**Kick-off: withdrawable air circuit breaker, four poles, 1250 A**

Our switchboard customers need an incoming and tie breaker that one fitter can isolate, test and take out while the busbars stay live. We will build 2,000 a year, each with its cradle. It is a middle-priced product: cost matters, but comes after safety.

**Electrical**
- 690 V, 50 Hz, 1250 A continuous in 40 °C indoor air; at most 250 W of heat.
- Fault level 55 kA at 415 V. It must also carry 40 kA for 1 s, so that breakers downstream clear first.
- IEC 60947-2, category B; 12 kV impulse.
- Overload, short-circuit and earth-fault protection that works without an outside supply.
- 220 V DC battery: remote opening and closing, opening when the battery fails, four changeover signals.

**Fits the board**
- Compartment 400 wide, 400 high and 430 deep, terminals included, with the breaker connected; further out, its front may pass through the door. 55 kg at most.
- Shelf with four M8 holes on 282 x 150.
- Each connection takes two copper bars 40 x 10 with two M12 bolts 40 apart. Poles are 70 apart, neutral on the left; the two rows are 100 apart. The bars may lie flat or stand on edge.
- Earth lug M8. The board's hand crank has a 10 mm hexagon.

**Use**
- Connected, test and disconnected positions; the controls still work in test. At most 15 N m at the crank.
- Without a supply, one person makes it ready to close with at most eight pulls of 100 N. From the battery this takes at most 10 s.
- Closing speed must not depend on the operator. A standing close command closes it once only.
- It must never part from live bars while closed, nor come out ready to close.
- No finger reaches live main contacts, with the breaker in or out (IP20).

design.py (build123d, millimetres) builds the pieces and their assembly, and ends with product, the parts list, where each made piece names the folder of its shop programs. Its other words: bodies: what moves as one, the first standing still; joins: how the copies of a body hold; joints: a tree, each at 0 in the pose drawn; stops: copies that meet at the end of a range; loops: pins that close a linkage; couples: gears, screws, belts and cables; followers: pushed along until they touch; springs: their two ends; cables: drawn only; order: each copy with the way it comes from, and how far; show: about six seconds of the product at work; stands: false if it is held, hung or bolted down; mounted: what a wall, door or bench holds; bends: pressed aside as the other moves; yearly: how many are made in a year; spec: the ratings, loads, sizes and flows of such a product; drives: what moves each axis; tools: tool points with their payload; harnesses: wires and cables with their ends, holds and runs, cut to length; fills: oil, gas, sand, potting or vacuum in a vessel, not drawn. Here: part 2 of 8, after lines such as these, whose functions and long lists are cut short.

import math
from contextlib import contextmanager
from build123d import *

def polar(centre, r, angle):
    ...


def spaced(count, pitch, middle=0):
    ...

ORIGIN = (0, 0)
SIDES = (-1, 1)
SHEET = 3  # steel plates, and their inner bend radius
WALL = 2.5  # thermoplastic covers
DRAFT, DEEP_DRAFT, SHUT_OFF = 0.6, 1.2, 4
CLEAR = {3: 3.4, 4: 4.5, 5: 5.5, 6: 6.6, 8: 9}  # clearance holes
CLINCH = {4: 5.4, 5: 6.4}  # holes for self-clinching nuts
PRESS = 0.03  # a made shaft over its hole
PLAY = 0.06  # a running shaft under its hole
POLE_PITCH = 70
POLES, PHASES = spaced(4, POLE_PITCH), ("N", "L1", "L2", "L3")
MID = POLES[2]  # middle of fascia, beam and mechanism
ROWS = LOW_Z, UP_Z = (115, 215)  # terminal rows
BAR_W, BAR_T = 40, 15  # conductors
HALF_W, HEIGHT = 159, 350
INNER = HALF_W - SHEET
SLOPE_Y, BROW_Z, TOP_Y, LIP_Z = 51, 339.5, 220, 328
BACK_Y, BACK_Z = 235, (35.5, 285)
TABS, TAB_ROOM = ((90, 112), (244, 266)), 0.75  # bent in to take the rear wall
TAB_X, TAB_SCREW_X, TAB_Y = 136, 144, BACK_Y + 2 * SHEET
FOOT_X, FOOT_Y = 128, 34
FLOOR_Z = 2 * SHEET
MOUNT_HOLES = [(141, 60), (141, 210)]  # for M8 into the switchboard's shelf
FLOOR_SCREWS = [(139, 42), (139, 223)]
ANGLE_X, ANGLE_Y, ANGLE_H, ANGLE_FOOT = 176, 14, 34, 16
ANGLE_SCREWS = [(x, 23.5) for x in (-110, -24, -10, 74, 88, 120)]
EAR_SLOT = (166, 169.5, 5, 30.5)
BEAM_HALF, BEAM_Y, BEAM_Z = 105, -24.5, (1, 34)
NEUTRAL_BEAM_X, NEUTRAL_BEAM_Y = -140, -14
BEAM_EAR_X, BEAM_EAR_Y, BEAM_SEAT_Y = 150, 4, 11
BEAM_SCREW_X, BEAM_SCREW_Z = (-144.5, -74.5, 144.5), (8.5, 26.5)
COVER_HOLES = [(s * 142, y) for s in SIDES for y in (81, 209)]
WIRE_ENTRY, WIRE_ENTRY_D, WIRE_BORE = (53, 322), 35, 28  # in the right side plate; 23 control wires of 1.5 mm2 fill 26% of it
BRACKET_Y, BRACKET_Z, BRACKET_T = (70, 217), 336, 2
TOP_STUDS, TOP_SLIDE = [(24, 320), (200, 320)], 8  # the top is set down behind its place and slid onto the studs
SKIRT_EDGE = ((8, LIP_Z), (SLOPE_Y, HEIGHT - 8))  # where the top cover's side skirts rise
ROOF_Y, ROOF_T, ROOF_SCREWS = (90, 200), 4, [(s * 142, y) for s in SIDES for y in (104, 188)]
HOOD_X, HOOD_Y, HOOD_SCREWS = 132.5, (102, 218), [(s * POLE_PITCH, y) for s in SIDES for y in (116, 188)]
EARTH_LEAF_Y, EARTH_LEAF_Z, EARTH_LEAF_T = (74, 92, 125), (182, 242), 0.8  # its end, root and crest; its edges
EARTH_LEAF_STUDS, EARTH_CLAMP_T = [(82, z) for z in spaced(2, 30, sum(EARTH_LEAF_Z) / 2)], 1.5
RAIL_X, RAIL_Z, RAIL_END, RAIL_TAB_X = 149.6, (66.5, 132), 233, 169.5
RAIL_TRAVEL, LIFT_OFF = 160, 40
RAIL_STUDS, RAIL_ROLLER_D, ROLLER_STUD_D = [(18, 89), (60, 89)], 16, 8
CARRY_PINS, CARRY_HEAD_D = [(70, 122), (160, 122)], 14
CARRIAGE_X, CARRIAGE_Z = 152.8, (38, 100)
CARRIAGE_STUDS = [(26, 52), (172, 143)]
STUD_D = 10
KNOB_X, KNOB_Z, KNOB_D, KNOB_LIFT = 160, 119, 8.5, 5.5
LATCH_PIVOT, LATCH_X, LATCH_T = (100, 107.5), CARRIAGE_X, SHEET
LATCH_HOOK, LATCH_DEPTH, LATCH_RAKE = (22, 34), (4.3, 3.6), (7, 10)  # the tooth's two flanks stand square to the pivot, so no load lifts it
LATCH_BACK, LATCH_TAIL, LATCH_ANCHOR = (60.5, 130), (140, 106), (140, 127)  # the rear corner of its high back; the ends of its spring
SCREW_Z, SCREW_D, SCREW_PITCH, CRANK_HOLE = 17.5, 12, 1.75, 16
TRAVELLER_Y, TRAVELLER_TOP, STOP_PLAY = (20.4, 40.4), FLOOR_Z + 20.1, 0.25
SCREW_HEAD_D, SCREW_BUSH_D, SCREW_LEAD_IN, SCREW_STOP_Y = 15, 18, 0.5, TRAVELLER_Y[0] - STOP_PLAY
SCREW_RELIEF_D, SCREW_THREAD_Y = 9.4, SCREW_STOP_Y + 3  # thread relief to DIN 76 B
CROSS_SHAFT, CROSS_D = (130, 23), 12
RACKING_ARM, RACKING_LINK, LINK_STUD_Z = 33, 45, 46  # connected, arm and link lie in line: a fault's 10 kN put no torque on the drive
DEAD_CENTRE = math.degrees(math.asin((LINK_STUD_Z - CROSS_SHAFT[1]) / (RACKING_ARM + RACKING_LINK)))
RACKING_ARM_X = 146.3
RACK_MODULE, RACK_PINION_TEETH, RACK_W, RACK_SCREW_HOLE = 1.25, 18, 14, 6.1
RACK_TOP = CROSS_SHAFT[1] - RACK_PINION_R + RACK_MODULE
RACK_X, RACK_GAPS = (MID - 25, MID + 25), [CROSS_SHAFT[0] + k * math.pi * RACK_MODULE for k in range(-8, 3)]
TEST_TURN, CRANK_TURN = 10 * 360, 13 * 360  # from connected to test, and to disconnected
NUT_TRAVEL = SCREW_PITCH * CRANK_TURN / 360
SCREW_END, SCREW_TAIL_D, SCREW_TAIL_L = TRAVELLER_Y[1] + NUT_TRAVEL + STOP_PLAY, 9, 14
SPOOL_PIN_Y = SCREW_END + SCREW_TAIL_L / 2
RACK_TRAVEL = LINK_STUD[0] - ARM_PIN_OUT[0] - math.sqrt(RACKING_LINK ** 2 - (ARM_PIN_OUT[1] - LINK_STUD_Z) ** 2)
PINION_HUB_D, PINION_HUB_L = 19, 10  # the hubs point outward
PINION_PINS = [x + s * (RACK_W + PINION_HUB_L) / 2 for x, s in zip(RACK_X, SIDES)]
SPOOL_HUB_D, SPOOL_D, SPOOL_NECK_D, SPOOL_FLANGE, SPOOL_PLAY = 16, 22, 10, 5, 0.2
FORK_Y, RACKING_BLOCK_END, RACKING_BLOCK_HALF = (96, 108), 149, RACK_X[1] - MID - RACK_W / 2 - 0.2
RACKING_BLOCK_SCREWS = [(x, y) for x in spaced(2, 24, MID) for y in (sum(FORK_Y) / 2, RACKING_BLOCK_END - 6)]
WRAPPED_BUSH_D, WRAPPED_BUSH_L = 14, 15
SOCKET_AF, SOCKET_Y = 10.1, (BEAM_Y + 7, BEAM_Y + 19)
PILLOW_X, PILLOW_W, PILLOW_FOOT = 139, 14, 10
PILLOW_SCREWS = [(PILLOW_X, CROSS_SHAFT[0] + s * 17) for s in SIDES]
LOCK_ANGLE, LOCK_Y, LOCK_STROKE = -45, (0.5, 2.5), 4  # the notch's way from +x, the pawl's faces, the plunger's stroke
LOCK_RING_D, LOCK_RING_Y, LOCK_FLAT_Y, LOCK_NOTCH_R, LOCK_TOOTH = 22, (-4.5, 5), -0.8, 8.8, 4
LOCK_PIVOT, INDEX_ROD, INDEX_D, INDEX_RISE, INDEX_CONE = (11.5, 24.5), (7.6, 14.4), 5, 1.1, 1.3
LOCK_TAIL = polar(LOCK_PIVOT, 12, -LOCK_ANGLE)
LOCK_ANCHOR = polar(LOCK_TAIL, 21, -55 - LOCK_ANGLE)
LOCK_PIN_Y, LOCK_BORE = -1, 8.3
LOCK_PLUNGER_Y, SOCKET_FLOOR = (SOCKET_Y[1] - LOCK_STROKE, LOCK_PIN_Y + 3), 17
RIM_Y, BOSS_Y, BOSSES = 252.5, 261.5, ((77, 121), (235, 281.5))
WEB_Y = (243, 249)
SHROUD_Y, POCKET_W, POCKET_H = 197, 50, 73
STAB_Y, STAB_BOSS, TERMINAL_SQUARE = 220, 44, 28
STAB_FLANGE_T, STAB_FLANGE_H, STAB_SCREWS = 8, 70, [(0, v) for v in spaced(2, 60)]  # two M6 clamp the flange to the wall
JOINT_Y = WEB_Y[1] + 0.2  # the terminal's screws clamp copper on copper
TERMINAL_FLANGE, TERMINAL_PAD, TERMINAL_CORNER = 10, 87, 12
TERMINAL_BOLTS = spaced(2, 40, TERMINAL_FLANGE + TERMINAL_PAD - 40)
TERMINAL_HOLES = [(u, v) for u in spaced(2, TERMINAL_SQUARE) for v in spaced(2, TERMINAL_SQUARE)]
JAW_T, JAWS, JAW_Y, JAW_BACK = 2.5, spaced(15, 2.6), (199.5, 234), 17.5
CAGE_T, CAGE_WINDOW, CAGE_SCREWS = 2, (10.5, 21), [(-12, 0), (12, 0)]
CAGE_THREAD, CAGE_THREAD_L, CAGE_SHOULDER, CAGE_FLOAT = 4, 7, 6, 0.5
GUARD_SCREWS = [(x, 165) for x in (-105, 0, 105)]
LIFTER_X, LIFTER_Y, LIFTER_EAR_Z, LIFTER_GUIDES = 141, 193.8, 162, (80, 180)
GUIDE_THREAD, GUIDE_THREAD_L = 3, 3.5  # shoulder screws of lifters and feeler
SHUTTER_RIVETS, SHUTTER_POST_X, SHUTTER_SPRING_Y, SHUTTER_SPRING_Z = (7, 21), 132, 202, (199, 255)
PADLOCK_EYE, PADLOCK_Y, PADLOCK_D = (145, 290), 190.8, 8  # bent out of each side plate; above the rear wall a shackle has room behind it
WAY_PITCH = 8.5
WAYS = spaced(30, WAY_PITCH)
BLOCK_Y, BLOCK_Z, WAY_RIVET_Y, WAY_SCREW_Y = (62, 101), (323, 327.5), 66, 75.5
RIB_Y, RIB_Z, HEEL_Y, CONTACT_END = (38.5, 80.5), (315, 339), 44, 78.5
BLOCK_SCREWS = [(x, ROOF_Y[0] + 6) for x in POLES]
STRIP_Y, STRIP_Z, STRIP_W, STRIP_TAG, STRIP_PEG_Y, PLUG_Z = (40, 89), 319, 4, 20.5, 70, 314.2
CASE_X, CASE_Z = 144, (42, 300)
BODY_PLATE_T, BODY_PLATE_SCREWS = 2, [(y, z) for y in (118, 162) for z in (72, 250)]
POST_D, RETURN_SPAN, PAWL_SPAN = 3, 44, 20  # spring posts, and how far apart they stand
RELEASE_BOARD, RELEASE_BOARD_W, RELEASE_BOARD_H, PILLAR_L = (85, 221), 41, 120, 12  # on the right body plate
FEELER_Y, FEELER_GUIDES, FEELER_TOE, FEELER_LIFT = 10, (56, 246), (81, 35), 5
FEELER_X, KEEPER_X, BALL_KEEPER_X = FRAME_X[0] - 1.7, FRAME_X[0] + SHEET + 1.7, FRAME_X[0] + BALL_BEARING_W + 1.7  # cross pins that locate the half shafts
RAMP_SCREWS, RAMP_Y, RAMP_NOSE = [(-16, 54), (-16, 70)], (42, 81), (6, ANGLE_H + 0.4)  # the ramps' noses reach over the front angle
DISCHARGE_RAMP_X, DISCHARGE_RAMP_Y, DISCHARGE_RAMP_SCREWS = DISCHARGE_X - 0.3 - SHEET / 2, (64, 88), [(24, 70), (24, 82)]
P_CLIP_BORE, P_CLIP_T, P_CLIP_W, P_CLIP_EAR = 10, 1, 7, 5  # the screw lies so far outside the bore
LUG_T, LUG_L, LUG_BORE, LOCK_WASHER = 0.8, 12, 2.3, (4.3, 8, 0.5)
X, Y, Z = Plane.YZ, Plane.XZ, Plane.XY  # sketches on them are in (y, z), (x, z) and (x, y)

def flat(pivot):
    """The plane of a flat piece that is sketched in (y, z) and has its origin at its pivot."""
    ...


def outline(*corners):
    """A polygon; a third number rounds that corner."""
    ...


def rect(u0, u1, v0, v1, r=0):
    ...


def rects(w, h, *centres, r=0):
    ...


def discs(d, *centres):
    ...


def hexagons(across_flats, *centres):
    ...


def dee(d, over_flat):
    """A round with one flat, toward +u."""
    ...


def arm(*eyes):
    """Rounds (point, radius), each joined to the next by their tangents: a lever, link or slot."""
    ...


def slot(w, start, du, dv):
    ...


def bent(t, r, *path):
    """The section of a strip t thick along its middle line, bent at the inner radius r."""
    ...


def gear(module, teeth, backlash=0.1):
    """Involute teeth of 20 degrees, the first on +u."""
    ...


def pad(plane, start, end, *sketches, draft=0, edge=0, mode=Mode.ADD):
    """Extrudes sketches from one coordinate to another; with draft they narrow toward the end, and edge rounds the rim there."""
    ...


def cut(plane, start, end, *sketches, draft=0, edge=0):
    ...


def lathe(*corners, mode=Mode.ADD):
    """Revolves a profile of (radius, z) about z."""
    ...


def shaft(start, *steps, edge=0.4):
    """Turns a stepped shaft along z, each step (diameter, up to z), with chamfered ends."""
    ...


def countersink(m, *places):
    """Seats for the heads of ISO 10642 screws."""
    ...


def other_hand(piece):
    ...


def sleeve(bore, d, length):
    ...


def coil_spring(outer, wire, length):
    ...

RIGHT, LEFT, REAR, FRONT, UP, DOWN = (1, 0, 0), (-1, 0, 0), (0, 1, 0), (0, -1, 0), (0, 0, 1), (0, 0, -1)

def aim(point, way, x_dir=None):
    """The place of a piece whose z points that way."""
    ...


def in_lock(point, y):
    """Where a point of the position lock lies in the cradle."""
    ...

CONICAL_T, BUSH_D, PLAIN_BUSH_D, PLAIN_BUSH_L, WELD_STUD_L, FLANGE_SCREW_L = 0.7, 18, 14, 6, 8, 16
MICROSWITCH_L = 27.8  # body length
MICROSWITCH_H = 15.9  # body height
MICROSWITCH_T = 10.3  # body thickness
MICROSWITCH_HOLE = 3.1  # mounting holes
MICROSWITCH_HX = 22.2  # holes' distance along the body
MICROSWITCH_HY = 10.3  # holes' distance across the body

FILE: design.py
MICROSWITCH_PLUNGER = 6.3  # plunger's place along the body, from its middle
MICROSWITCH_FREE = 10.75  # plunger's top above the body's middle, free
MICROSWITCH_TAB = 4.8  # width of the push-on terminals
MICROSWITCH_TAB_T = 0.5  # terminals' thickness
MICROSWITCH_TAB_L = 8  # terminals' length


def make_microswitch_body():
    mid = MICROSWITCH_T / 2
    with BuildPart() as body:
        with Locations((0, 0, mid)):
            Box(MICROSWITCH_L, MICROSWITCH_H, MICROSWITCH_T)
        fillet(body.edges().filter_by(Axis.Z), 1)
        with Locations(*[(s * MICROSWITCH_HX / 2, -s * MICROSWITCH_HY / 2, mid) for s in (-1, 1)]):
            Cylinder(MICROSWITCH_HOLE / 2, MICROSWITCH_T, mode=Mode.SUBTRACT)
        with Locations((0, 0, MICROSWITCH_T)):
            Box(14, 8, 0.5, mode=Mode.SUBTRACT)  # the sunk field for the ratings
        with Locations(Location((MICROSWITCH_PLUNGER, MICROSWITCH_H / 2, mid), (90, 0, 0))):
            Cylinder(1.7, 12, mode=Mode.SUBTRACT)
        with Locations((-9, -MICROSWITCH_H / 2 - MICROSWITCH_TAB_L / 2 + 0.5, mid)):
            Box(MICROSWITCH_TAB_T, MICROSWITCH_TAB_L + 1, MICROSWITCH_TAB)  # common
        with Locations(*[(MICROSWITCH_L / 2 + MICROSWITCH_TAB_L / 2 - 0.5, y, mid) for y in (4.5, -1.5)]):
            Box(MICROSWITCH_TAB_L + 1, MICROSWITCH_TAB_T, MICROSWITCH_TAB)  # normally closed, normally open
        with Locations(Location((-9, -MICROSWITCH_H / 2 - MICROSWITCH_TAB_L + 3, mid), (0, 90, 0))):
            Cylinder(0.8, 3, mode=Mode.SUBTRACT)
        with Locations(Location((MICROSWITCH_L / 2 + MICROSWITCH_TAB_L - 3, 1.5, mid), (90, 0, 0))):
            Cylinder(0.8, 9, mode=Mode.SUBTRACT)
    return body.part


def make_microswitch_plunger():
    with BuildPart() as plunger:
        with Locations(Location((MICROSWITCH_PLUNGER, MICROSWITCH_FREE, MICROSWITCH_T / 2), (90, 0, 0))):
            Cylinder(1.6, 6, align=(Align.CENTER, Align.CENTER, Align.MIN))
        fillet(plunger.edges().group_by(Axis.Y)[-1], 1)
    return plunger.part


def make_weld_stud():
    with BuildPart() as part:
        lathe((0, 0), (3.25, 0), (3.25, 1), (2.25, 1), (2.25, 2), (2.5, 2), (2.5, WELD_STUD_L - 0.5), (2, WELD_STUD_L), (0, WELD_STUD_L))
    return part.part


def make_standoff(length):
    with BuildPart() as part:
        pad(Z, 0, length, hexagons(5.5))
        pad(Z, -5, 0, discs(3))
        cut(Z, length - 8, length, discs(3))
    return part.part


def make_board_pillar():
    with BuildPart() as part:
        pad(Z, 0, PILLAR_L, hexagons(5.5))
        cut(Z, 0, PILLAR_L, discs(3))
    return part.part


def make_grommet(bore, hole):
    rim = hole / 2 + 1.5
    with BuildPart() as part:
        lathe((bore / 2, -1.5, 0.5), (rim, -1.5, 1), (rim, 0), (hole / 2, 0), (hole / 2, SHEET), (rim, SHEET), (rim, SHEET + 1.5, 1), (bore / 2, SHEET + 1.5, 0.5))
    return part.part


def make_cable_clip(bore):
    """A P-clip, from its screw's hole on its flat side; the leads run along y."""
    r = bore / 2 + P_CLIP_T
    loop = (bore / 2 + P_CLIP_EAR, r)
    with BuildPart() as part:
        pad(Z, 0, 2 * P_CLIP_T, discs(P_CLIP_W), rect(0, loop[0], -P_CLIP_W / 2, P_CLIP_W / 2))
        pad(Y, -P_CLIP_W / 2, P_CLIP_W / 2, discs(2 * r, loop))
        cut(Y, -P_CLIP_W / 2, P_CLIP_W / 2, discs(bore, loop))
        cut(Z, 0, 2 * P_CLIP_T, discs(CLEAR[3]))
    return part.part


def make_earth_lug():
    """Ring terminal DIN 46234, 4 - 2.5; its barrel points along +x."""
    barrel = (0, LUG_T + LUG_BORE / 2)
    with BuildPart() as part:
        pad(Z, 0, LUG_T, discs(8), rect(0, LUG_L, -1.5, 1.5))
        pad(X, LUG_L - 5, LUG_L, discs(LUG_BORE + 2 * LUG_T - 0.1, barrel))
        cut(X, LUG_L - 5, LUG_L, discs(LUG_BORE - 0.1, barrel))
        cut(Z, 0, LUG_T, discs(4.3))
    return part.part


def make_earth_stud():
    """Takes a cable lug M8, hole 8.4."""
    with BuildPart() as part:
        shaft(0, (9, 0.8), (8, 20), edge=0.3)
    return part.part


# ---------------------------------------------------------------- cradle
def side_plate():
    x, notch_y, nose_z = HALF_W - SHEET / 2, 9.5, ANGLE_H + 3.5
    behind_angle = ANGLE_Y + SHEET + 0.2
    with BuildPart() as part:
        pad(X, INNER, HALF_W, outline(
            (0, BROW_Z, 2), (SLOPE_Y, HEIGHT), (TOP_Y, HEIGHT, 2), (TOP_Y, BACK_Z[1], 3), (BACK_Y, BACK_Z[1], 2),
            (BACK_Y, 2 * SHEET), (behind_angle, 2 * SHEET), (behind_angle, nose_z), (0, nose_z, 3), (0, RAIL_Z[0] - 2, 1.5),
            (notch_y, RAIL_Z[0] - 2), (notch_y, RAIL_Z[1] + 2), (0, RAIL_Z[1] + 2, 1.5)))
        pad(Y, FOOT_Y, BACK_Y, bent(SHEET, SHEET, (x, 10), (x, SHEET / 2), (FOOT_X, SHEET / 2)))
        for low, high in TABS:
            pad(Z, low, high, bent(SHEET, SHEET, (x, BACK_Y - 5), (x, TAB_Y - SHEET / 2), (TAB_X, TAB_Y - SHEET / 2)))
            cut(Y, BACK_Y, TAB_Y, discs(CLINCH[5], (TAB_SCREW_X, (low + high) / 2)))
        eye_x, eye_z = PADLOCK_EYE  # a tongue, and the window that it is bent out of
        cut(X, INNER, HALF_W, rect(PADLOCK_Y - 5, PADLOCK_Y + 19.5, eye_z - 10.5, eye_z + 10.5, 1))
        pad(Z, eye_z - 9, eye_z + 9, bent(SHEET, SHEET, (x, PADLOCK_Y - 8), (x, PADLOCK_Y), (eye_x - 8, PADLOCK_Y)))
        cut(Y, PADLOCK_Y - SHEET, PADLOCK_Y + SHEET, discs(PADLOCK_D, PADLOCK_EYE))
        cut(Z, 0, SHEET, discs(CLEAR[8], *MOUNT_HOLES), discs(CLEAR[4], *FLOOR_SCREWS), discs(CLEAR[5], *PILLOW_SCREWS))
        for m, points in ((4, FLOOR_SCREWS), (5, PILLOW_SCREWS)):
            countersink(m, *[aim((*p, 0), DOWN) for p in points])
    return part.part


def make_right_side_plate():
    with BuildPart() as part:
        add(side_plate())
        cut(X, INNER, HALF_W, discs(WIRE_ENTRY_D, WIRE_ENTRY))
    return part.part


def make_left_side_plate():
    return other_hand(side_plate())


def floor_fittings():
    return RAMP_SCREWS + DISCHARGE_RAMP_SCREWS


def make_floor():
    with BuildPart() as part:
        pad(X, SHEET - INNER, INNER - SHEET, bent(SHEET, SHEET, (ANGLE_Y + SHEET, SHEET / 2), (BACK_Y - 2, SHEET / 2), (BACK_Y - 2, BACK_Z[0] - SHEET)))
        for s in SIDES:
            cut(Z, 0, SHEET, discs(CLEAR[8], *[(s * x, y) for x, y in MOUNT_HOLES]),
                discs(CLINCH[4], *[(s * x, y) for x, y in FLOOR_SCREWS]), discs(CLEAR[5], *[(s * x, y) for x, y in PILLOW_SCREWS]))
        cut(Z, 0, SHEET, discs(CLINCH[4], *ANGLE_SCREWS, *floor_fittings()), rects(10, 6, *[(x, ANGLE_Y + SHEET) for x in BEAM_SCREW_X], r=1))
        cut(Z, 0, SHEET, discs(CLEAR[5], *RACKING_BLOCK_SCREWS))
        cut(Z, 0, SHEET, *[slot(8, (x, 185), 0, 32) for x in spaced(12, 20)])  # cooling air
    return part.part


def make_front_angle():
    with BuildPart() as part:
        pad(Y, ANGLE_Y, ANGLE_Y + SHEET, outline((-ANGLE_X, 0), (ANGLE_X, 0), (ANGLE_X, ANGLE_H, 5), (-ANGLE_X, ANGLE_H, 5)))
        pad(Z, 0, SHEET, rect(-ANGLE_X, ANGLE_X, ANGLE_Y, ANGLE_Y + ANGLE_FOOT))
        cut(Y, ANGLE_Y, ANGLE_Y + SHEET, *[rect(s * EAR_SLOT[0], s * EAR_SLOT[1], *EAR_SLOT[2:], 1.3) for s in SIDES],
            discs(CLINCH[4], *[(x, z) for x in BEAM_SCREW_X for z in BEAM_SCREW_Z]), discs(SCREW_BUSH_D, (MID, SCREW_Z)))
        cut(Y, ANGLE_Y, ANGLE_Y + SHEET, *[discs(d, in_lock(p, 0)[::2]) for d, p in ((CLEAR[4], LOCK_PIVOT), (INDEX_D + 2 * INDEX_RISE + 0.4, INDEX_ROD), (POST_D, LOCK_ANCHOR))])
        cut(Z, 0, SHEET, discs(CLEAR[4], *ANGLE_SCREWS))
        countersink(4, *[aim((*p, 0), DOWN) for p in ANGLE_SCREWS])
    return part.part


def beam_ear(root, end, screw_x):
    """A lug at a beam's end with two sunk screw holes, cored from behind."""
    way, holes = math.copysign(1, end - root), [(screw_x, z) for z in BEAM_SCREW_Z]
    pad(Y, ANGLE_Y, BEAM_EAR_Y, outline((root - way, BEAM_Z[0]), (end, BEAM_Z[0]), (end, BEAM_Z[1] - 2),
                                        (end - 2 * way, BEAM_Z[1]), (root - way, BEAM_Z[1])), draft=DRAFT)
    cut(Y, BEAM_EAR_Y, BEAM_SEAT_Y, discs(7.6, *holes), draft=DRAFT)
    cut(Y, BEAM_SEAT_Y, ANGLE_Y, discs(CLEAR[4], *holes))
    cut(Y, ANGLE_Y, BEAM_EAR_Y + WALL, rects(6, 6, (screw_x, SCREW_Z), r=1), draft=DRAFT)


def make_front_beam():
    left, right = MID - BEAM_HALF, MID + BEAM_HALF
    ribs = [left, left + 45, MID - 18, right - 45, right]
    with BuildPart() as part:
        pad(Y, ANGLE_Y, BEAM_Y, rect(left, right, *BEAM_Z, 0.8), draft=DRAFT)
        cut(Y, ANGLE_Y, BEAM_Y + WALL, *[rect(max(a + 0.6, left + WALL), min(b - 0.6, right - WALL), BEAM_Z[0] + WALL, BEAM_Z[1] - WALL, 1.8)
                                         for a, b in zip(ribs, ribs[1:])], draft=DRAFT, edge=1.2)
        pad(Y, BEAM_Y + WALL, BEAM_Y + 12, discs(CRANK_HOLE + 4, (MID, SCREW_Z)), draft=DRAFT)
        cut(Y, BEAM_Y, BEAM_Y + 12, discs(CRANK_HOLE, (MID, SCREW_Z)), draft=DRAFT)
        cut(Y, BEAM_Y, BEAM_Y + WALL, discs(INDEX_D + 1.5, in_lock(INDEX_ROD, 0)[::2]))
        beam_ear(right, BEAM_EAR_X, BEAM_SCREW_X[2])
        beam_ear(left, 2 * MID - BEAM_EAR_X, BEAM_SCREW_X[1])
    return part.part


def make_neutral_beam():
    """Lengthens the beam under the fourth pole, and laps over the main beam's left lug."""
    right, lug = MID - BEAM_HALF - 0.3, 2 * MID - BEAM_EAR_X - 0.3
    with BuildPart() as part:
        pad(Y, ANGLE_Y, NEUTRAL_BEAM_Y, rect(NEUTRAL_BEAM_X, right, *BEAM_Z, 0.8), draft=DRAFT)
        cut(Y, ANGLE_Y, NEUTRAL_BEAM_Y + WALL, rect(NEUTRAL_BEAM_X + WALL, lug - 2, BEAM_Z[0] + WALL, BEAM_Z[1] - WALL, 1),
            rect(lug - 4, right - WALL, SCREW_Z - 2.8, SCREW_Z + 2.8), draft=DRAFT)
        cut(Y, ANGLE_Y, BEAM_EAR_Y - 0.3, rect(lug, right + 2, 0, BEAM_Z[1] + 1), draft=DRAFT)
        cut(Y, NEUTRAL_BEAM_Y, BEAM_EAR_Y, *[slot(8, (BEAM_SCREW_X[1], z), 8, 0) for z in BEAM_SCREW_Z], draft=DRAFT)
        beam_ear(NEUTRAL_BEAM_X, -BEAM_EAR_X, BEAM_SCREW_X[0])
    return part.part


def cover_pockets(reach):
    """T-slots in the cover's bosses, open to the side: they keep its four screws, which a key turns through the holes above."""
    seat = BRACKET_Z + WALL
    with BuildPart(mode=Mode.PRIVATE) as part:
        for low, high, w in ((BRACKET_Z, seat, 3.6), (seat, seat + 3.3, 5.8)):
            pad(Z, low, high, *[slot(w, p, math.copysign(reach, p[0]), 0) for p in COVER_HOLES])
    return part.part


def make_top_cover(pockets=True):
    half, skirt_z = INNER - 0.1, SKIRT_EDGE[1][1]

    def roof(drop):
        return outline((-1, LIP_Z - 1), (-1, BROW_Z - drop - 0.2), (SLOPE_Y, HEIGHT - drop), (TOP_Y + 1, HEIGHT - drop), (TOP_Y + 1, LIP_Z - 1))

    with BuildPart() as room:
        pad(Z, LIP_Z, HEIGHT, rect(WALL - half, half - WALL, WALL, TOP_Y - WALL), draft=DRAFT)
        pad(X, -INNER, INNER, roof(WALL), mode=Mode.INTERSECT)
        cut(Z, HEIGHT - WALL, skirt_z, *[rect(x - 0.8, x + 0.8, ROOF_Y[0], TOP_Y) for x in spaced(3, 88)], draft=DRAFT)  # ribs, behind the control wires
    with BuildPart() as part:
        pad(Z, LIP_Z, HEIGHT, rect(-half, half, 0, TOP_Y), draft=DRAFT)
        pad(X, -INNER, INNER, roof(0), mode=Mode.INTERSECT)
        add(room.part, mode=Mode.SUBTRACT)
        cut(X, -INNER, INNER, outline(*SKIRT_EDGE, (TOP_Y + 1, skirt_z), (TOP_Y + 1, LIP_Z)))  # arc gas leaves at the rear
        pad(Z, HEIGHT - WALL, BRACKET_Z, discs(9.4, *COVER_HOLES), draft=DRAFT)
        cut(Z, HEIGHT, BRACKET_Z, discs(3.6, *COVER_HOLES), draft=DRAFT)
        if pockets:
            add(cover_pockets(5), mode=Mode.SUBTRACT)
    return part.part


def make_right_top_bracket():
    """Its slots hook under the studs, so neither the contact springs nor the arc gas can lift the top."""
    x, z, low = INNER - BRACKET_T / 2, BRACKET_Z - BRACKET_T / 2, BRACKET_Z - 28
    keel = WIRE_ENTRY[1] - WIRE_ENTRY_D / 2 - 12  # its arm passes under the wire entry
    (front, _), (back, level) = TOP_STUDS
    with BuildPart() as part:
        pad(Y, *BRACKET_Y, bent(BRACKET_T, BRACKET_T, (x, low), (x, z), (INNER - 22, z)))
        pad(X, INNER - BRACKET_T, INNER, outline((front - 4, low, 2), (front + 14, keel, 10), (BRACKET_Y[0], keel, 10), (BRACKET_Y[0] + 20, low),
                                                 (BRACKET_Y[0], LIP_Z), (front - 4, LIP_Z, 2)))
        cut(X, INNER - BRACKET_T, INNER, *[slot(7, p, -TOP_SLIDE, 0) for p in TOP_STUDS], slot(7, (back - TOP_SLIDE, level), 0, low - level),
            discs(WIRE_ENTRY_D + 4, WIRE_ENTRY))
        cut(Z, BRACKET_Z - BRACKET_T, BRACKET_Z, discs(3, *COVER_HOLES[2:]), discs(CLINCH[4], *ROOF_SCREWS[2:]))
    return part.part


def make_left_top_bracket():
    return other_hand(make_right_top_bracket())


def make_roof_plate():
    """Ties the sides together, and carries the terminal row and the arc hood."""
    with BuildPart() as part:
        pad(Z, 0, ROOF_T, rect(5 - INNER, INNER - 5, *ROOF_Y, 3))
        cut(Z, 0, ROOF_T, discs(CLEAR[4], *BLOCK_SCREWS, *ROOF_SCREWS, *HOOD_SCREWS))
    return part.part


def make_arc_hood():
    """Lines the roof, walls the terminal row off, and leads each pole's gas to the rear in a duct of its own."""
    (front, back), under, lids, walls = HOOD_Y, BRACKET_Z - WALL, CASE_Z[1] + 7, spaced(len(POLES) - 1, POLE_PITCH)
    edges = [-HOOD_X + 1.5, *walls, HOOD_X - 1.5]
    with BuildPart() as part:
        pad(Z, BRACKET_Z, CASE_Z[1] + 1.5, rect(-HOOD_X, HOOD_X, front, back), draft=DRAFT)
        cut(Z, CASE_Z[1], under, *[rect(a + 1.1, b - 1.1, front + WALL, back + 5, 2) for a, b in zip(edges, edges[1:])], draft=DRAFT, edge=1.2)
        cut(Z, CASE_Z[1], lids, *[rects(POLE_PITCH - 2.4, 2 * back, (x, front)) for x in POLES], draft=DRAFT)  # the chutes' lids pass under it,
        cut(Z, CASE_Z[1], lids + 3, *[rects(9, 10, (x, front)) for x in POLES], draft=DRAFT)  # and their screws
        pad(Z, under, BRACKET_Z - 13, discs(8.6, *HOOD_SCREWS), draft=DRAFT)
        cut(Z, BRACKET_Z, BRACKET_Z - 10.5, discs(3.6, *HOOD_SCREWS), draft=DRAFT)
    return part.part


def make_terminal_block():
    """Its ribs stand 6.7 apart round the contacts and keep a finger off them, and their pointed noses lead the strips in.
    The wires run to the right behind and over the ribs."""
    half, wall, ribs = WAYS[-1] + WAY_PITCH / 2 + 1.5, BLOCK_SCREWS[0][1], spaced(len(WAYS) + 1, WAY_PITCH)
    flank = [(0.4, RIB_Y[0]), (0.9, RIB_Y[0] + 1.5), (0.9, RIB_Y[1])]
    with BuildPart() as part:
        pad(Z, *BLOCK_Z, rect(-half, half, *BLOCK_Y), rect(-half, half, HEEL_Y, HEEL_Y + WALL), draft=DRAFT)
        pad(Z, BLOCK_Z[0], RIB_Z[0], *[outline(*[(x + s * u, y) for s in SIDES for u, y in flank[::s]]) for x in ribs], draft=DRAFT)
        pad(Z, BLOCK_Z[0], RIB_Z[1], *[rect(x - 0.9, x + 0.9, HEEL_Y + 0.5, RIB_Y[1]) for x in ribs], draft=DRAFT)
        pad(Z, BLOCK_Z[1], BRACKET_Z, rect(0.5 - half, half - 0.5, wall - WALL / 2, wall + WALL / 2), discs(9, *BLOCK_SCREWS), draft=DRAFT)
        cut(Z, BRACKET_Z, BLOCK_Z[0], discs(3.4, *BLOCK_SCREWS), draft=DRAFT)
        cut(Z, *BLOCK_Z, discs(4, *[(x, WAY_SCREW_Y) for x in WAYS]), discs(2.1, *[(x, WAY_RIVET_Y) for x in WAYS]))
    return part.part


def make_control_contact():
    """A rivet holds it; the screw behind only clamps the wire."""
    t = 0.5
    z = BLOCK_Z[1] + t / 2
    with BuildPart() as part:
        pad(X, -3, 3, bent(t, 2, (CONTACT_END, z), (BLOCK_Y[0] - 1.5, z), (HEEL_Y, STRIP_Z - 0.2), (HEEL_Y - 3.5, STRIP_Z + 2.5)))
        cut(Z, BLOCK_Z[1], BLOCK_Z[1] + t, discs(3.2, (0, WAY_SCREW_Y)), discs(2.1, (0, WAY_RIVET_Y)))
    return part.part


def make_guide_stud():
    """Resistance welded by its foot; a slotted plate runs on it under a clip."""
    with BuildPart() as part:
        shaft(0, (STUD_D, 3.35), (8, 4.4), (STUD_D, 6), edge=0.3)
    return part.part


def make_roller_stud():
    """Resistance welded to the carriage."""
    with BuildPart() as part:
        shaft(0, (ROLLER_STUD_D, 4.4), (6, 5.15), (ROLLER_STUD_D, 6.2), edge=0.3)
    return part.part


def make_rail_roller():
    """Runs in the rail's slot; its flange keeps the rail on."""
    with BuildPart() as part:
        shaft(0, (RAIL_ROLLER_D, 3.3), (RAIL_ROLLER_D + 4, 4.3), edge=0.2)
        cut(Z, 0, 4.3, discs(ROLLER_STUD_D + 0.1))
    return part.part


def make_latch_stop():
    """Welded to the side plate over the latch's back, which leaves it only in the disconnected position."""
    with BuildPart() as part:
        shaft(0, (ROLLER_STUD_D, SHEET), edge=0.3)
    return part.part

def latch_tooth(play=0):
    (front, back), top = LATCH_HOOK, CARRIAGE_Z[1]
    tips = [(y + s * play + (depth + 2 * play) * math.tan(math.radians(rake)), top - depth - 2 * play)
            for y, s, depth, rake in zip(LATCH_HOOK, SIDES, LATCH_DEPTH, LATCH_RAKE)]
    return outline((front - play, top), *tips, (back + play, top))


def make_carriage():
    """Its jaw reaches over the rear carry pin's head, and holds the body down in a fault."""
    (low, high), (y, z), top = CARRIAGE_Z, CARRY_PINS[1], CARRIAGE_STUDS[1][1] + 13
    throat, jaw = y + CARRY_HEAD_D / 2 + 1.5, z + CARRY_HEAD_D / 2 + 0.4
    with BuildPart() as part:
        pad(Z, 0, SHEET, outline((9, low, 3), (BACK_Y, low, 3), (BACK_Y, top, 3), (y - 8, top, 8), (y - 8, jaw + 2, 1), (y - 3, jaw), (throat, jaw, 3),
                                 (throat, high, 3), (16, high), (9, high - 4.8, 1)))
        cut(Z, 0, SHEET, *[slot(STUD_D + 0.2, p, RACK_TRAVEL, 0) for p in CARRIAGE_STUDS], latch_tooth(0.25))
    return part.part


def make_arm_pin():
    with BuildPart() as part:
        shaft(-SHEET, (8 - PLAY, 0), (STUD_D, RAIL_X - RACKING_ARM_X))
    return part.part


def make_racking_link():
    with BuildPart() as part:
        pad(Z, 0, SHEET, slot(18, ORIGIN, RACKING_LINK, 0))
        cut(Z, 0, SHEET, discs(STUD_D + 0.1, ORIGIN, (RACKING_LINK, 0)))
    return part.part


def make_right_rail():
    x, (low, high) = RAIL_X + SHEET / 2, RAIL_Z
    with BuildPart() as part:
        pad(Z, low, high, bent(SHEET, SHEET, (x, RAIL_END), (x, SHEET / 2), (RAIL_TAB_X, SHEET / 2)))
        fillet(part.edges().filter_by(Axis.Y).group_by(Axis.X)[-1], 4)
        cut(Y, 0, 2 * SHEET, slot(KNOB_D + 0.6, (KNOB_X, KNOB_Z + KNOB_LIFT), 0, -KNOB_LIFT - 0.8))  # the tooth seats before the knob can
        cut(X, RAIL_X, RAIL_X + SHEET, slot(RAIL_ROLLER_D + 0.2, RAIL_STUDS[0], RAIL_STUDS[1][0] - RAIL_STUDS[0][0] + RAIL_TRAVEL, 0),
            *[slot(STUD_D + 0.2, (y, z + 0.1), 0, 15) for y, z in CARRY_PINS], discs(9, LATCH_PIVOT), discs(POST_D, LATCH_ANCHOR))
        cut(X, RAIL_X, RAIL_X + SHEET, *[outline((y - 8, high), (y + 8, high), (y, z - 1)) for y, z in CARRY_PINS])  # lead-ins
    return part.part


def make_left_rail():
    return other_hand(make_right_rail())


def make_right_rail_latch():
    """A spring holds its tooth in the carriage's notch; the knob lifts it out. It passes under the front carry pin's head."""
    x, low, tab = LATCH_X + LATCH_T / 2, CARRIAGE_Z[1], (KNOB_Z - 9, KNOB_Z + 5)
    front, waist = 4 + 2 * LATCH_T + 1, CARRY_PINS[0][1] - CARRY_HEAD_D / 2 - 2.5
    with BuildPart() as part:
        pad(Z, *tab, bent(LATCH_T, LATCH_T, (x, front + 1), (x, 4 + LATCH_T / 2), (KNOB_X + 7, 4 + LATCH_T / 2)))
        pad(X, LATCH_X, LATCH_X + LATCH_T, latch_tooth(), arm((LATCH_PIVOT, 7.2), (LATCH_TAIL, 2.5)),
            outline((front, low + 6, 2), (LATCH_HOOK[0] - 4, low), (LATCH_PIVOT[0] - 20, low), (LATCH_PIVOT[0], low + 1), (LATCH_PIVOT[0], waist), (LATCH_BACK[0], waist, 3),
                    (*LATCH_BACK, 1), (front, LATCH_BACK[1], 1)))
        cut(X, LATCH_X, LATCH_X + LATCH_T, discs(8, LATCH_PIVOT), discs(1.5, LATCH_TAIL))
        cut(Y, 4, 4 + 2 * LATCH_T, discs(3, (KNOB_X, KNOB_Z)))
    return part.part


def make_left_rail_latch():
    return other_hand(make_right_rail_latch())


def make_latch_pivot():
    with BuildPart() as part:
        shaft(-1.6, (13, -0.1), (9 - PLAY, LATCH_X - RAIL_X), (8 + PRESS, LATCH_X - RAIL_X + LATCH_T), edge=0.3)
    return part.part


def make_latch_spring():  # pulls with 8 to 13 N, which is 3 to 5 N at the knob
    return coil_spring(3, 0.5, LATCH_ANCHOR[1] - LATCH_TAIL[1] - POST_D / 2 - 2.5)


def make_knob():
    """A cap, bonded over a pin in the latch."""
    r = KNOB_D / 2
    with BuildPart() as part:
        lathe((0, 0), (r - 0.35, 0), (r - 0.25, 6), (r, 6), (r - 0.1, 10, 1.2), (0, 10))
        cut(Z, 0, 8, discs(POST_D + 0.1))
    return part.part


def make_racking_screw():
    """Along z as along y in the cradle: socket for a crank with a hexagon 10 to ISO 2936, journal, M12 between the journal's shoulder and the thrust spool,
    which both stop the traveller, and the spool's seat."""
    journal = ANGLE_Y - 4  # from 1 before the bush's flange
    with BuildPart() as part:
        shaft(SOCKET_Y[0], (SCREW_HEAD_D, journal), (SCREW_HEAD_D - PLAY, SCREW_STOP_Y), (SCREW_RELIEF_D, SCREW_THREAD_Y), (SCREW_D, SCREW_END),
              (SCREW_TAIL_D - PLAY, SCREW_END + SCREW_TAIL_L))
        cut(Y, -SCREW_D, SCREW_D, discs(4, (0, SPOOL_PIN_Y)))
        cut(Z, *SOCKET_Y, hexagons(SOCKET_AF))
        cut(Z, SOCKET_Y[0], SOCKET_Y[1] + 2, discs(10))
        cut(Z, SOCKET_Y[0], SOCKET_FLOOR, discs(LOCK_BORE))
        cut(X, -8, 8, slot(POST_D + 0.1, (0, LOCK_PIN_Y), 0, LOCK_STROKE))  # for the lock ring's pin
    return part.part


def make_screw_bush():
    """Bears the screw's head, and takes no thrust. It ends inside the front angle."""
    with BuildPart() as part:
        shaft(0.2 - SHEET, (SCREW_BUSH_D + PRESS, 0), (22, 3), edge=0.3)
        cut(Z, -SHEET, 3, discs(SCREW_HEAD_D))
        chamfer(part.edges().group_by(Axis.Z)[-1].sort_by(SortBy.LENGTH)[0], SCREW_LEAD_IN)
    return part.part


def make_thrust_spool():
    """Pinned on the screw's tail. Its flanges bear on the racking block's fork, with 28 MPa at 6.5 kN; its hub stops the traveller."""
    front, back = FORK_Y[0] - SPOOL_PLAY, FORK_Y[1] + SPOOL_PLAY
    with BuildPart() as part:
        shaft(SCREW_END, (SPOOL_HUB_D, front - SPOOL_FLANGE), (SPOOL_D, front), (SPOOL_NECK_D, back), (SPOOL_D, back + SPOOL_FLANGE))
        cut(Z, SCREW_END, SCREW_END + SCREW_TAIL_L + 2, discs(SCREW_TAIL_D))
        cut(X, -SPOOL_D, SPOOL_D, discs(4, (0, SPOOL_PIN_Y)))
    return part.part


def make_lock_plunger():
    """The crank seats on it, 8 deep in the socket. Only a firm push moves it on, and its cross pin then shifts the ring."""
    with BuildPart() as part:
        shaft(LOCK_PLUNGER_Y[0], (LOCK_BORE - 0.1, LOCK_PLUNGER_Y[1]))
        cut(X, -5, 5, discs(POST_D, (0, LOCK_PIN_Y)))
    return part.part


def make_lock_spring():  # presses with 25 N, pushed in with 42
    return coil_spring(8, 1, SOCKET_FLOOR - LOCK_PLUNGER_Y[1])


def make_lock_ring():
    """Turns with the screw. At each of the three positions the pawl drops into its notch and stops the crank; a push on the crank brings
    its flat under the pawl, which lifts it out. Two cross holes let it be pinned in four ways,
    so that wherever the thread starts, the lock falls within 0.22 of the traveller's place."""
    with BuildPart() as part:
        shaft(LOCK_RING_Y[0], (LOCK_RING_D, LOCK_RING_Y[1]), edge=0.3)
        cut(Z, *LOCK_RING_Y, discs(15.1), rects(LOCK_NOTCH_R, LOCK_TOOTH + 0.4, (1.5 * LOCK_NOTCH_R, 0)))
        cut(Z, LOCK_RING_Y[0], LOCK_FLAT_Y, rects(LOCK_NOTCH_R, LOCK_RING_D, (1.5 * LOCK_NOTCH_R, 0)))
        with Locations(*[Rot(0, 0, s * LOCK_ANGLE) * Pos(0, 0, LOCK_PIN_Y) * Rot(0, 90, 0) for s in SIDES]):
            Cylinder(POST_D / 2, LOCK_RING_D, mode=Mode.SUBTRACT)
    return part.part


def make_lock_pawl():
    tooth, half, clear, back = LOCK_NOTCH_R + 0.2, LOCK_TOOTH / 2, LOCK_RING_D / 2 + 0.3, LOCK_PIVOT[0] + 4.4
    rod, t = INDEX_ROD[0] + INDEX_D / 2, LOCK_Y[1] - LOCK_Y[0]
    with BuildPart() as part:
        pad(flat(LOCK_PIVOT), 0, t, arm((LOCK_PIVOT, 4.6), (LOCK_TAIL, 2.5)),
            outline((tooth, -half, 0.5), (tooth, half, 0.5), (clear, half, 0.5), (clear, 4.5, 2), (rod, 9, 4), (rod, LOCK_PIVOT[1]), (back, LOCK_PIVOT[1]), (back, -half, 3)))
        cut(flat(LOCK_PIVOT), 0, t, discs(5.1, LOCK_PIVOT), discs(1.5, LOCK_TAIL))
    return part.part


def pawl_stud(reach, length):
    """A pillar, tapped in its foot, with a pin and the groove for a clip."""
    with BuildPart() as part:
        shaft(0, (9, reach - 0.1), (5, reach + length + 0.1), (4, reach + length + 0.85), (5, reach + length + 1.8), edge=0.3)
        cut(Z, 0, min(10, reach - 3), discs(4))
    return part.part


def make_lock_stud():
    return pawl_stud(ANGLE_Y - LOCK_Y[1], LOCK_Y[1] - LOCK_Y[0])


def index_swells():
    """From the tip on: between disconnected and test, and between test and connected."""
    travels = [SCREW_PITCH * turn / 360 for turn in (CRANK_TURN, TEST_TURN, 0)]
    return [(LOCK_Y[1] + STOP_PLAY - far, LOCK_Y[0] - STOP_PLAY - near) for far, near in zip(travels, travels[1:])]


def make_index_rod():
    """Moves with the traveller. Its swells hold the pawl up, so that the screw locks only when the breaker is connected, in test or disconnected.
    Its end shows the position before the beam: two rings when connected, one in test; disconnected, it is flush."""
    r, shoulder, tip, spigot = INDEX_D / 2, TRAVELLER_Y[0], BEAM_Y - NUT_TRAVEL, (4 + PRESS) / 2
    rings = [p for a in (tip + 2.5, tip + 19) for p in ((r, a), (r - 0.6, a), (r - 0.6, a + 1), (r, a + 1))]
    swells = [p for a, b in index_swells() for p in ((r, a), (r + INDEX_RISE, a + INDEX_CONE), (r + INDEX_RISE, b - INDEX_CONE), (r, b))]
    with BuildPart() as part:
        lathe((0, tip), (r - 0.3, tip), (r, tip + 0.3), *rings, *swells,
              (r, shoulder), (spigot, shoulder), (spigot, shoulder + 7.7), (spigot - 0.3, shoulder + 8), (0, shoulder + 8))
    return part.part


def make_traveller():
    half, y = RACK_X[1] - MID + RACK_W / 2, sum(TRAVELLER_Y) / 2
    low, keel, top = FLOOR_Z + 0.1, half - RACK_W - 0.1, TRAVELLER_TOP
    rod_x, _, rod_z = in_lock(INDEX_ROD, 0)
    with BuildPart() as part:
        pad(Y, *TRAVELLER_Y, outline((-keel, low), (keel, low), (keel, RACK_TOP), (half, RACK_TOP), (half, top), (-half, top), (-half, RACK_TOP), (-keel, RACK_TOP)))
        cut(Y, *TRAVELLER_Y, discs(SCREW_D, (0, SCREW_Z)))
        cut(Y, TRAVELLER_Y[0], TRAVELLER_Y[0] + 3, discs(SCREW_D + 0.5, (0, SCREW_Z)))  # clears the thread's run-out
        cut(Y, *TRAVELLER_Y, discs(4, (rod_x - MID, rod_z)))
        cut(Z, RACK_TOP, top, discs(RACK_SCREW_HOLE, *[(x - MID, y) for x in RACK_X]))  # close on the screws, which carry the racks' pull in shear
    return part.part


def make_rack():
    pitch, lean, depth = math.pi * RACK_MODULE, math.tan(math.radians(20)), 2.25 * RACK_MODULE
    mouth = pitch / 4 + RACK_MODULE * lean + 0.05
    with BuildPart() as part:
        pad(X, -RACK_W / 2, RACK_W / 2, rect(TRAVELLER_Y[0], CROSS_SHAFT[0] + 12, FLOOR_Z, RACK_TOP))
        cut(X, -RACK_W / 2, RACK_W / 2, *[outline((y - mouth, RACK_TOP), (y + mouth, RACK_TOP), (y + mouth - depth * lean, RACK_TOP - depth),
                                                  (y - mouth + depth * lean, RACK_TOP - depth)) for y in RACK_GAPS])
        cut(Z, FLOOR_Z, RACK_TOP, discs(6, (0, sum(TRAVELLER_Y) / 2)))
    return part.part


def make_racking_block():
    """Stands between the racks and laps over them. Its fork drops over the spool's neck, and its two bushes end 0.2 from the pinions:
    at 6.5 kN the cross shaft is bent with 260 MPa, yields at 750, and lets the pinions lift 0.03."""
    half, lip, top = RACKING_BLOCK_HALF, RACK_TOP + 0.2, CROSS_SHAFT[1] + WRAPPED_BUSH_D / 2 + 4
    window = FORK_Y[1] + SPOOL_FLANGE + 1.5
    with BuildPart() as part:
        pad(Z, FLOOR_Z, top, rect(-half, half, FORK_Y[0], RACKING_BLOCK_END, 1.5))
        pad(Z, lip, lip + 4, rect(-half - 6, half + 6, FORK_Y[0] + 2, window, 1.5))
        cut(Z, FLOOR_Z, top, rect(-SPOOL_D / 2 - 1.5, SPOOL_D / 2 + 1.5, FORK_Y[1], window, 1.2))
        cut(Y, *FORK_Y, slot(SPOOL_NECK_D + 0.6, (0, SCREW_Z), 0, -SCREW_Z))
        cut(X, -half, half, discs(WRAPPED_BUSH_D, CROSS_SHAFT))
        cut(Z, FLOOR_Z, FLOOR_Z + 11, discs(5, *[(x - MID, y) for x, y in RACKING_BLOCK_SCREWS]))
    return part.part


def make_wrapped_bush():
    return sleeve(CROSS_D, WRAPPED_BUSH_D, WRAPPED_BUSH_L)


def make_earth_contact():
    """A comb of 48 mm2 on each side plate; its five leaves press on the body's plate in all three positions."""
    (end, root, crest), half = EARTH_LEAF_Y, (EARTH_LEAF_Z[1] - EARTH_LEAF_Z[0]) / 2
    foot, top = EARTH_LEAF_T / 2, INNER - CASE_X - BODY_PLATE_T - 0.2
    with BuildPart() as part:
        pad(X, -half, half, bent(EARTH_LEAF_T, 2, (end, foot), (root, foot), (crest, top), (crest + 6, top - 3)))
        cut(Z, 0, top + 1, discs(7, *earth_leaf_holes()), *[slot(1.5, (x, root + 4), 0, 45) for x in spaced(4, 2 * half / 5)])
    return part.part


def earth_leaf_holes():
    return [(z - sum(EARTH_LEAF_Z) / 2, y) for y, z in EARTH_LEAF_STUDS]


def make_earth_clamp():
    with BuildPart() as part:
        pad(Z, 0, EARTH_CLAMP_T, rects(EARTH_LEAF_Z[1] - EARTH_LEAF_Z[0], 16, (0, EARTH_LEAF_STUDS[0][0]), r=2))
        cut(Z, 0, EARTH_CLAMP_T, discs(7, *earth_leaf_holes()))
    return part.part


def make_rack_pinion():
    """At 6.5 kN on the two racks a tooth is bent with 600 MPa; hardened, it yields at 1250."""
    with BuildPart() as part:
        pad(Z, 0, RACK_W, gear(RACK_MODULE, RACK_PINION_TEETH))
        pad(Z, RACK_W, RACK_W + PINION_HUB_L, discs(PINION_HUB_D))
        cut(Z, 0, RACK_W + PINION_HUB_L, discs(CROSS_D))
        cut(X, -PINION_HUB_D, PINION_HUB_D, discs(4, (0, RACK_W + PINION_HUB_L / 2)))
    return part.part


def make_cross_shaft():
    end = RACKING_ARM_X + 2 * SHEET  # stands out of the arms for their fillet welds
    with BuildPart() as part:
        shaft(-end, (11 - PLAY, -RACKING_ARM_X), (CROSS_D - PLAY, RACKING_ARM_X), (11 - PLAY, end), edge=0.3)
        for s in SIDES:
            cut(Z, s * RACKING_ARM_X, s * end, rect(3.5, CROSS_D, -CROSS_D, CROSS_D))
        cut(X, -10, 10, discs(4, *[(0, x) for x in PINION_PINS]))
    return part.part


def make_racking_arm():
    eye = polar(ORIGIN, RACKING_ARM, DEAD_CENTRE + 90)  # from the shaft's flat, which looks down
    with BuildPart() as part:
        pad(Z, 0, SHEET, arm((ORIGIN, 12), (eye, 9)))
        cut(Z, 0, SHEET, dee(11, 9), discs(8, eye))
    return part.part


def make_pillow_block():
    y, z = CROSS_SHAFT
    with BuildPart() as part:
        pad(X, -PILLOW_W / 2, PILLOW_W / 2, outline((y - 23, FLOOR_Z), (y + 23, FLOOR_Z), (y + 23, FLOOR_Z + PILLOW_FOOT, 1), (y + 10, FLOOR_Z + PILLOW_FOOT, 2),
                                                    (y + 10, z + 10, 8), (y - 10, z + 10, 8), (y - 10, FLOOR_Z + PILLOW_FOOT, 2), (y - 23, FLOOR_Z + PILLOW_FOOT, 1)))
        cut(X, -PILLOW_W / 2, PILLOW_W / 2, discs(CROSS_D, CROSS_SHAFT))
        cut(Z, FLOOR_Z, FLOOR_Z + PILLOW_FOOT, discs(5, *[(0, v) for _, v in PILLOW_SCREWS]))
    return part.part


def make_interlock_ramp():
    """Lifts the feeler between the connected and the test position, and again as the body leaves on its rails.
    A closed breaker trips 4.3 mm out of the connected position, 2 mm before the clusters begin to unload."""
    x, (front, back), (nose, chin) = FEELER_X, RAMP_Y, RAMP_NOSE
    low, high, out = FEELER_TOE[1] - 1, FEELER_TOE[1] + FEELER_LIFT, round(back - RACK_TRAVEL - 2)
    behind_angle, waist = ANGLE_Y + SHEET + 0.6, low - 10
    with BuildPart() as part:
        pad(Y, front, back, bent(SHEET, SHEET, (x, waist), (x, FLOOR_Z + SHEET / 2), (x - 22, FLOOR_Z + SHEET / 2)))
        pad(X, x - SHEET / 2, x + SHEET / 2, outline(
            (back, waist), (back, low), (back - 8, high), (front + 8, high), (front, low), (out, low), (out - 8, high), (nose + 6, high),
            (nose, chin + 1), (nose, chin), (behind_angle, chin, 0.5), (behind_angle, waist, 3)))
        cut(Z, FLOOR_Z, FLOOR_Z + SHEET, discs(CLEAR[4], *RAMP_SCREWS))
    return part.part


def make_discharge_ramp():
    """Reaches over the traveller, and lifts the discharge lever as the body leaves or returns on its rails."""
    x, (front, back), (nose, chin) = DISCHARGE_RAMP_X, DISCHARGE_RAMP_Y, RAMP_NOSE
    low, high, crest = FEELER_TOE[1] - 0.5, FEELER_TOE[1] + FEELER_LIFT, nose + 11
    behind_angle, waist = ANGLE_Y + SHEET + 0.6, TRAVELLER_TOP + 0.6
    with BuildPart() as part:
        pad(Y, front, back, bent(SHEET, SHEET, (x, waist), (x, FLOOR_Z + SHEET / 2), (MID - RACKING_BLOCK_HALF + 0.4, FLOOR_Z + SHEET / 2)))
        pad(X, x - SHEET / 2, x + SHEET / 2, outline(
            (back, waist), (back, low, 3), (crest + 10, low), (crest + 1, high, 2), (crest - 1, high, 2),
            (nose + 2, chin + 1), (nose + 2, chin), (behind_angle, chin, 0.5), (behind_angle, waist, 3)))
        cut(Z, FLOOR_Z, FLOOR_Z + SHEET, discs(CLEAR[4], *DISCHARGE_RAMP_SCREWS))
    return part.part


# ---------------------------------------------------------------- rear wall, plug-in contacts, shutters
def make_rear_wall():
    cells = [(x, z) for x in POLES for z in ROWS]
    guides = [(s * LIFTER_X, z) for s in SIDES for z in LIFTER_GUIDES]
    low, high = BACK_Z[0], BOSSES[1][1]
    with BuildPart() as part:
        pad(Y, BACK_Y, RIM_Y, rect(-HALF_W, HALF_W, low, high), draft=DRAFT)
        cut(Y, RIM_Y, WEB_Y[1], rect(6 - HALF_W, HALF_W - 6, low + 6, high - 6, 3), draft=DRAFT, edge=1.5)
        pad(Y, BACK_Y, BOSS_Y, *[rect(s * 134, s * HALF_W, *z) for s in SIDES for z in BOSSES], draft=DRAFT)
        pad(X, -HALF_W, HALF_W, outline((BACK_Y, low), (RIM_Y, low + 0.3, 3), (RIM_Y, 60), (BOSS_Y, 60), (BOSS_Y, high - 0.4, 8), (BACK_Y, high)), mode=Mode.INTERSECT)
        cut(Y, BACK_Y, WEB_Y[0], rect(-134.5, 134.5, low + 6, high - 6, 3),
            *[rect(s * 130, s * (HALF_W - 6), *z, 3) for s in SIDES for z in ((low + 6, 72), (118, 172), (188, 238))], draft=DRAFT)
        cut(Y, BACK_Y, TAB_Y, *[rect(s * 130, s * (HALF_W + 1), a - TAB_ROOM, b + TAB_ROOM) for s in SIDES for a, b in TABS], draft=SHUT_OFF)
        tab_screws = [(s * TAB_SCREW_X, (a + b) / 2) for s in SIDES for a, b in TABS]
        cut(Y, BOSS_Y, WEB_Y[1], rects(14, 30, *[(x + math.copysign(2, x), z) for x, z in tab_screws], r=3), draft=DRAFT)
        # a shroud round each cluster, and posts for guard and shutters
        pad(Y, WEB_Y[0], SHROUD_Y, rects(POCKET_W + 8, POCKET_H + 8, *cells, r=5), discs(10, *GUARD_SCREWS, *guides),
            rects(6.6, 9, *[(s * 135, SHUTTER_SPRING_Z[0]) for s in SIDES]), draft=DRAFT)
        cut(Y, SHROUD_Y, WEB_Y[0], rects(POCKET_W, POCKET_H, *cells, r=2), draft=DRAFT)
        pad(Y, WEB_Y[1], BOSS_Y, *[rect(x - 2, x + 2, 80, 250) for x in spaced(3, POLE_PITCH)], draft=DRAFT)  # creepage ribs
        cut(Y, *WEB_Y, rects(BAR_W + 0.6, STAB_BOSS + 0.6, *cells), draft=DRAFT)
        cut(Y, *WEB_Y, discs(CLEAR[6], *[(x + u, z + v) for x, z in cells for u, v in STAB_SCREWS]))
        cut(Y, TAB_Y, WEB_Y[1], discs(CLEAR[5], *tab_screws))
        cut(Y, SHROUD_Y, SHROUD_Y + 13, discs(2.8, *GUARD_SCREWS))
        cut(Y, SHROUD_Y, SHROUD_Y + 7, discs(GUIDE_THREAD + 1, *guides))
        for s in SIDES:
            cut(X, s * SHUTTER_POST_X, s * LIFTER_X, discs(POST_D, (SHUTTER_SPRING_Y, SHUTTER_SPRING_Z[0])))  # blind: the shroud stays shut
    return part.part


def make_stab():
    root, front, back, top = WEB_Y[0] - STAB_FLANGE_T, WEB_Y[0], JOINT_Y, STAB_FLANGE_H / 2
    half = [(STAB_Y, BAR_T / 2), (root, BAR_T / 2), (root, top), (front, top), (front, STAB_BOSS / 2), (back, STAB_BOSS / 2)]
    with BuildPart() as part:
        pad(X, -BAR_W / 2, BAR_W / 2, outline(*half, *[(y, -z) for y, z in half[::-1]]))
        cut(Y, root, back, discs(6, *TERMINAL_HOLES, *STAB_SCREWS))
        cut(Y, STAB_Y, STAB_Y + 10, discs(CAGE_THREAD, *CAGE_SCREWS))
    return part.part


def make_rear_terminal():
    """Its pad is a bar end 40 to DIN 43673, for two bars 40 x 10: holes of 13.5 at 20 and 60 from the end.
    It lies flat, so the bars' bolts stand upright and 30 mm of air stay between the poles."""
    end, half = TERMINAL_FLANGE + TERMINAL_PAD, BAR_W / 2
    with BuildPart() as part:
        pad(Y, 0, TERMINAL_FLANGE, rects(BAR_W, STAB_BOSS))
        pad(Z, -BAR_T / 2, BAR_T / 2, outline((-half, 0), (half, 0), (half, end, TERMINAL_CORNER), (-half, end, TERMINAL_CORNER)))
        cut(Y, 0, TERMINAL_FLANGE, discs(CLEAR[6], *TERMINAL_HOLES))
        cut(Z, -BAR_T, BAR_T, discs(13.5, *[(0, y) for y in TERMINAL_BOLTS]))
    return part.part


def make_cluster_finger():
    (front, back), grip, neck = JAW_Y, BAR_T / 2, BAR_T / 2 + 1.5
    notch, rest = (STAB_Y - CAGE_T - 0.3, STAB_Y + 0.3), CAGE_WINDOW[0] + 0.3
    with BuildPart() as part:
        pad(flat((front, 0)), -JAW_T / 2, JAW_T / 2, outline(
            (front, JAW_BACK, 2), (front, grip + 2.2, 1), (front + 3, grip, 2), (front + 6.5, grip, 2), (front + 9.5, neck), (notch[0], neck),
            (notch[0], rest), (notch[1], rest), (notch[1], neck), (back - 8, neck),
            (back - 5, grip, 2), (back - 1.5, grip, 1), (back, neck, 1), (back, JAW_BACK, 2)))
    return part.part
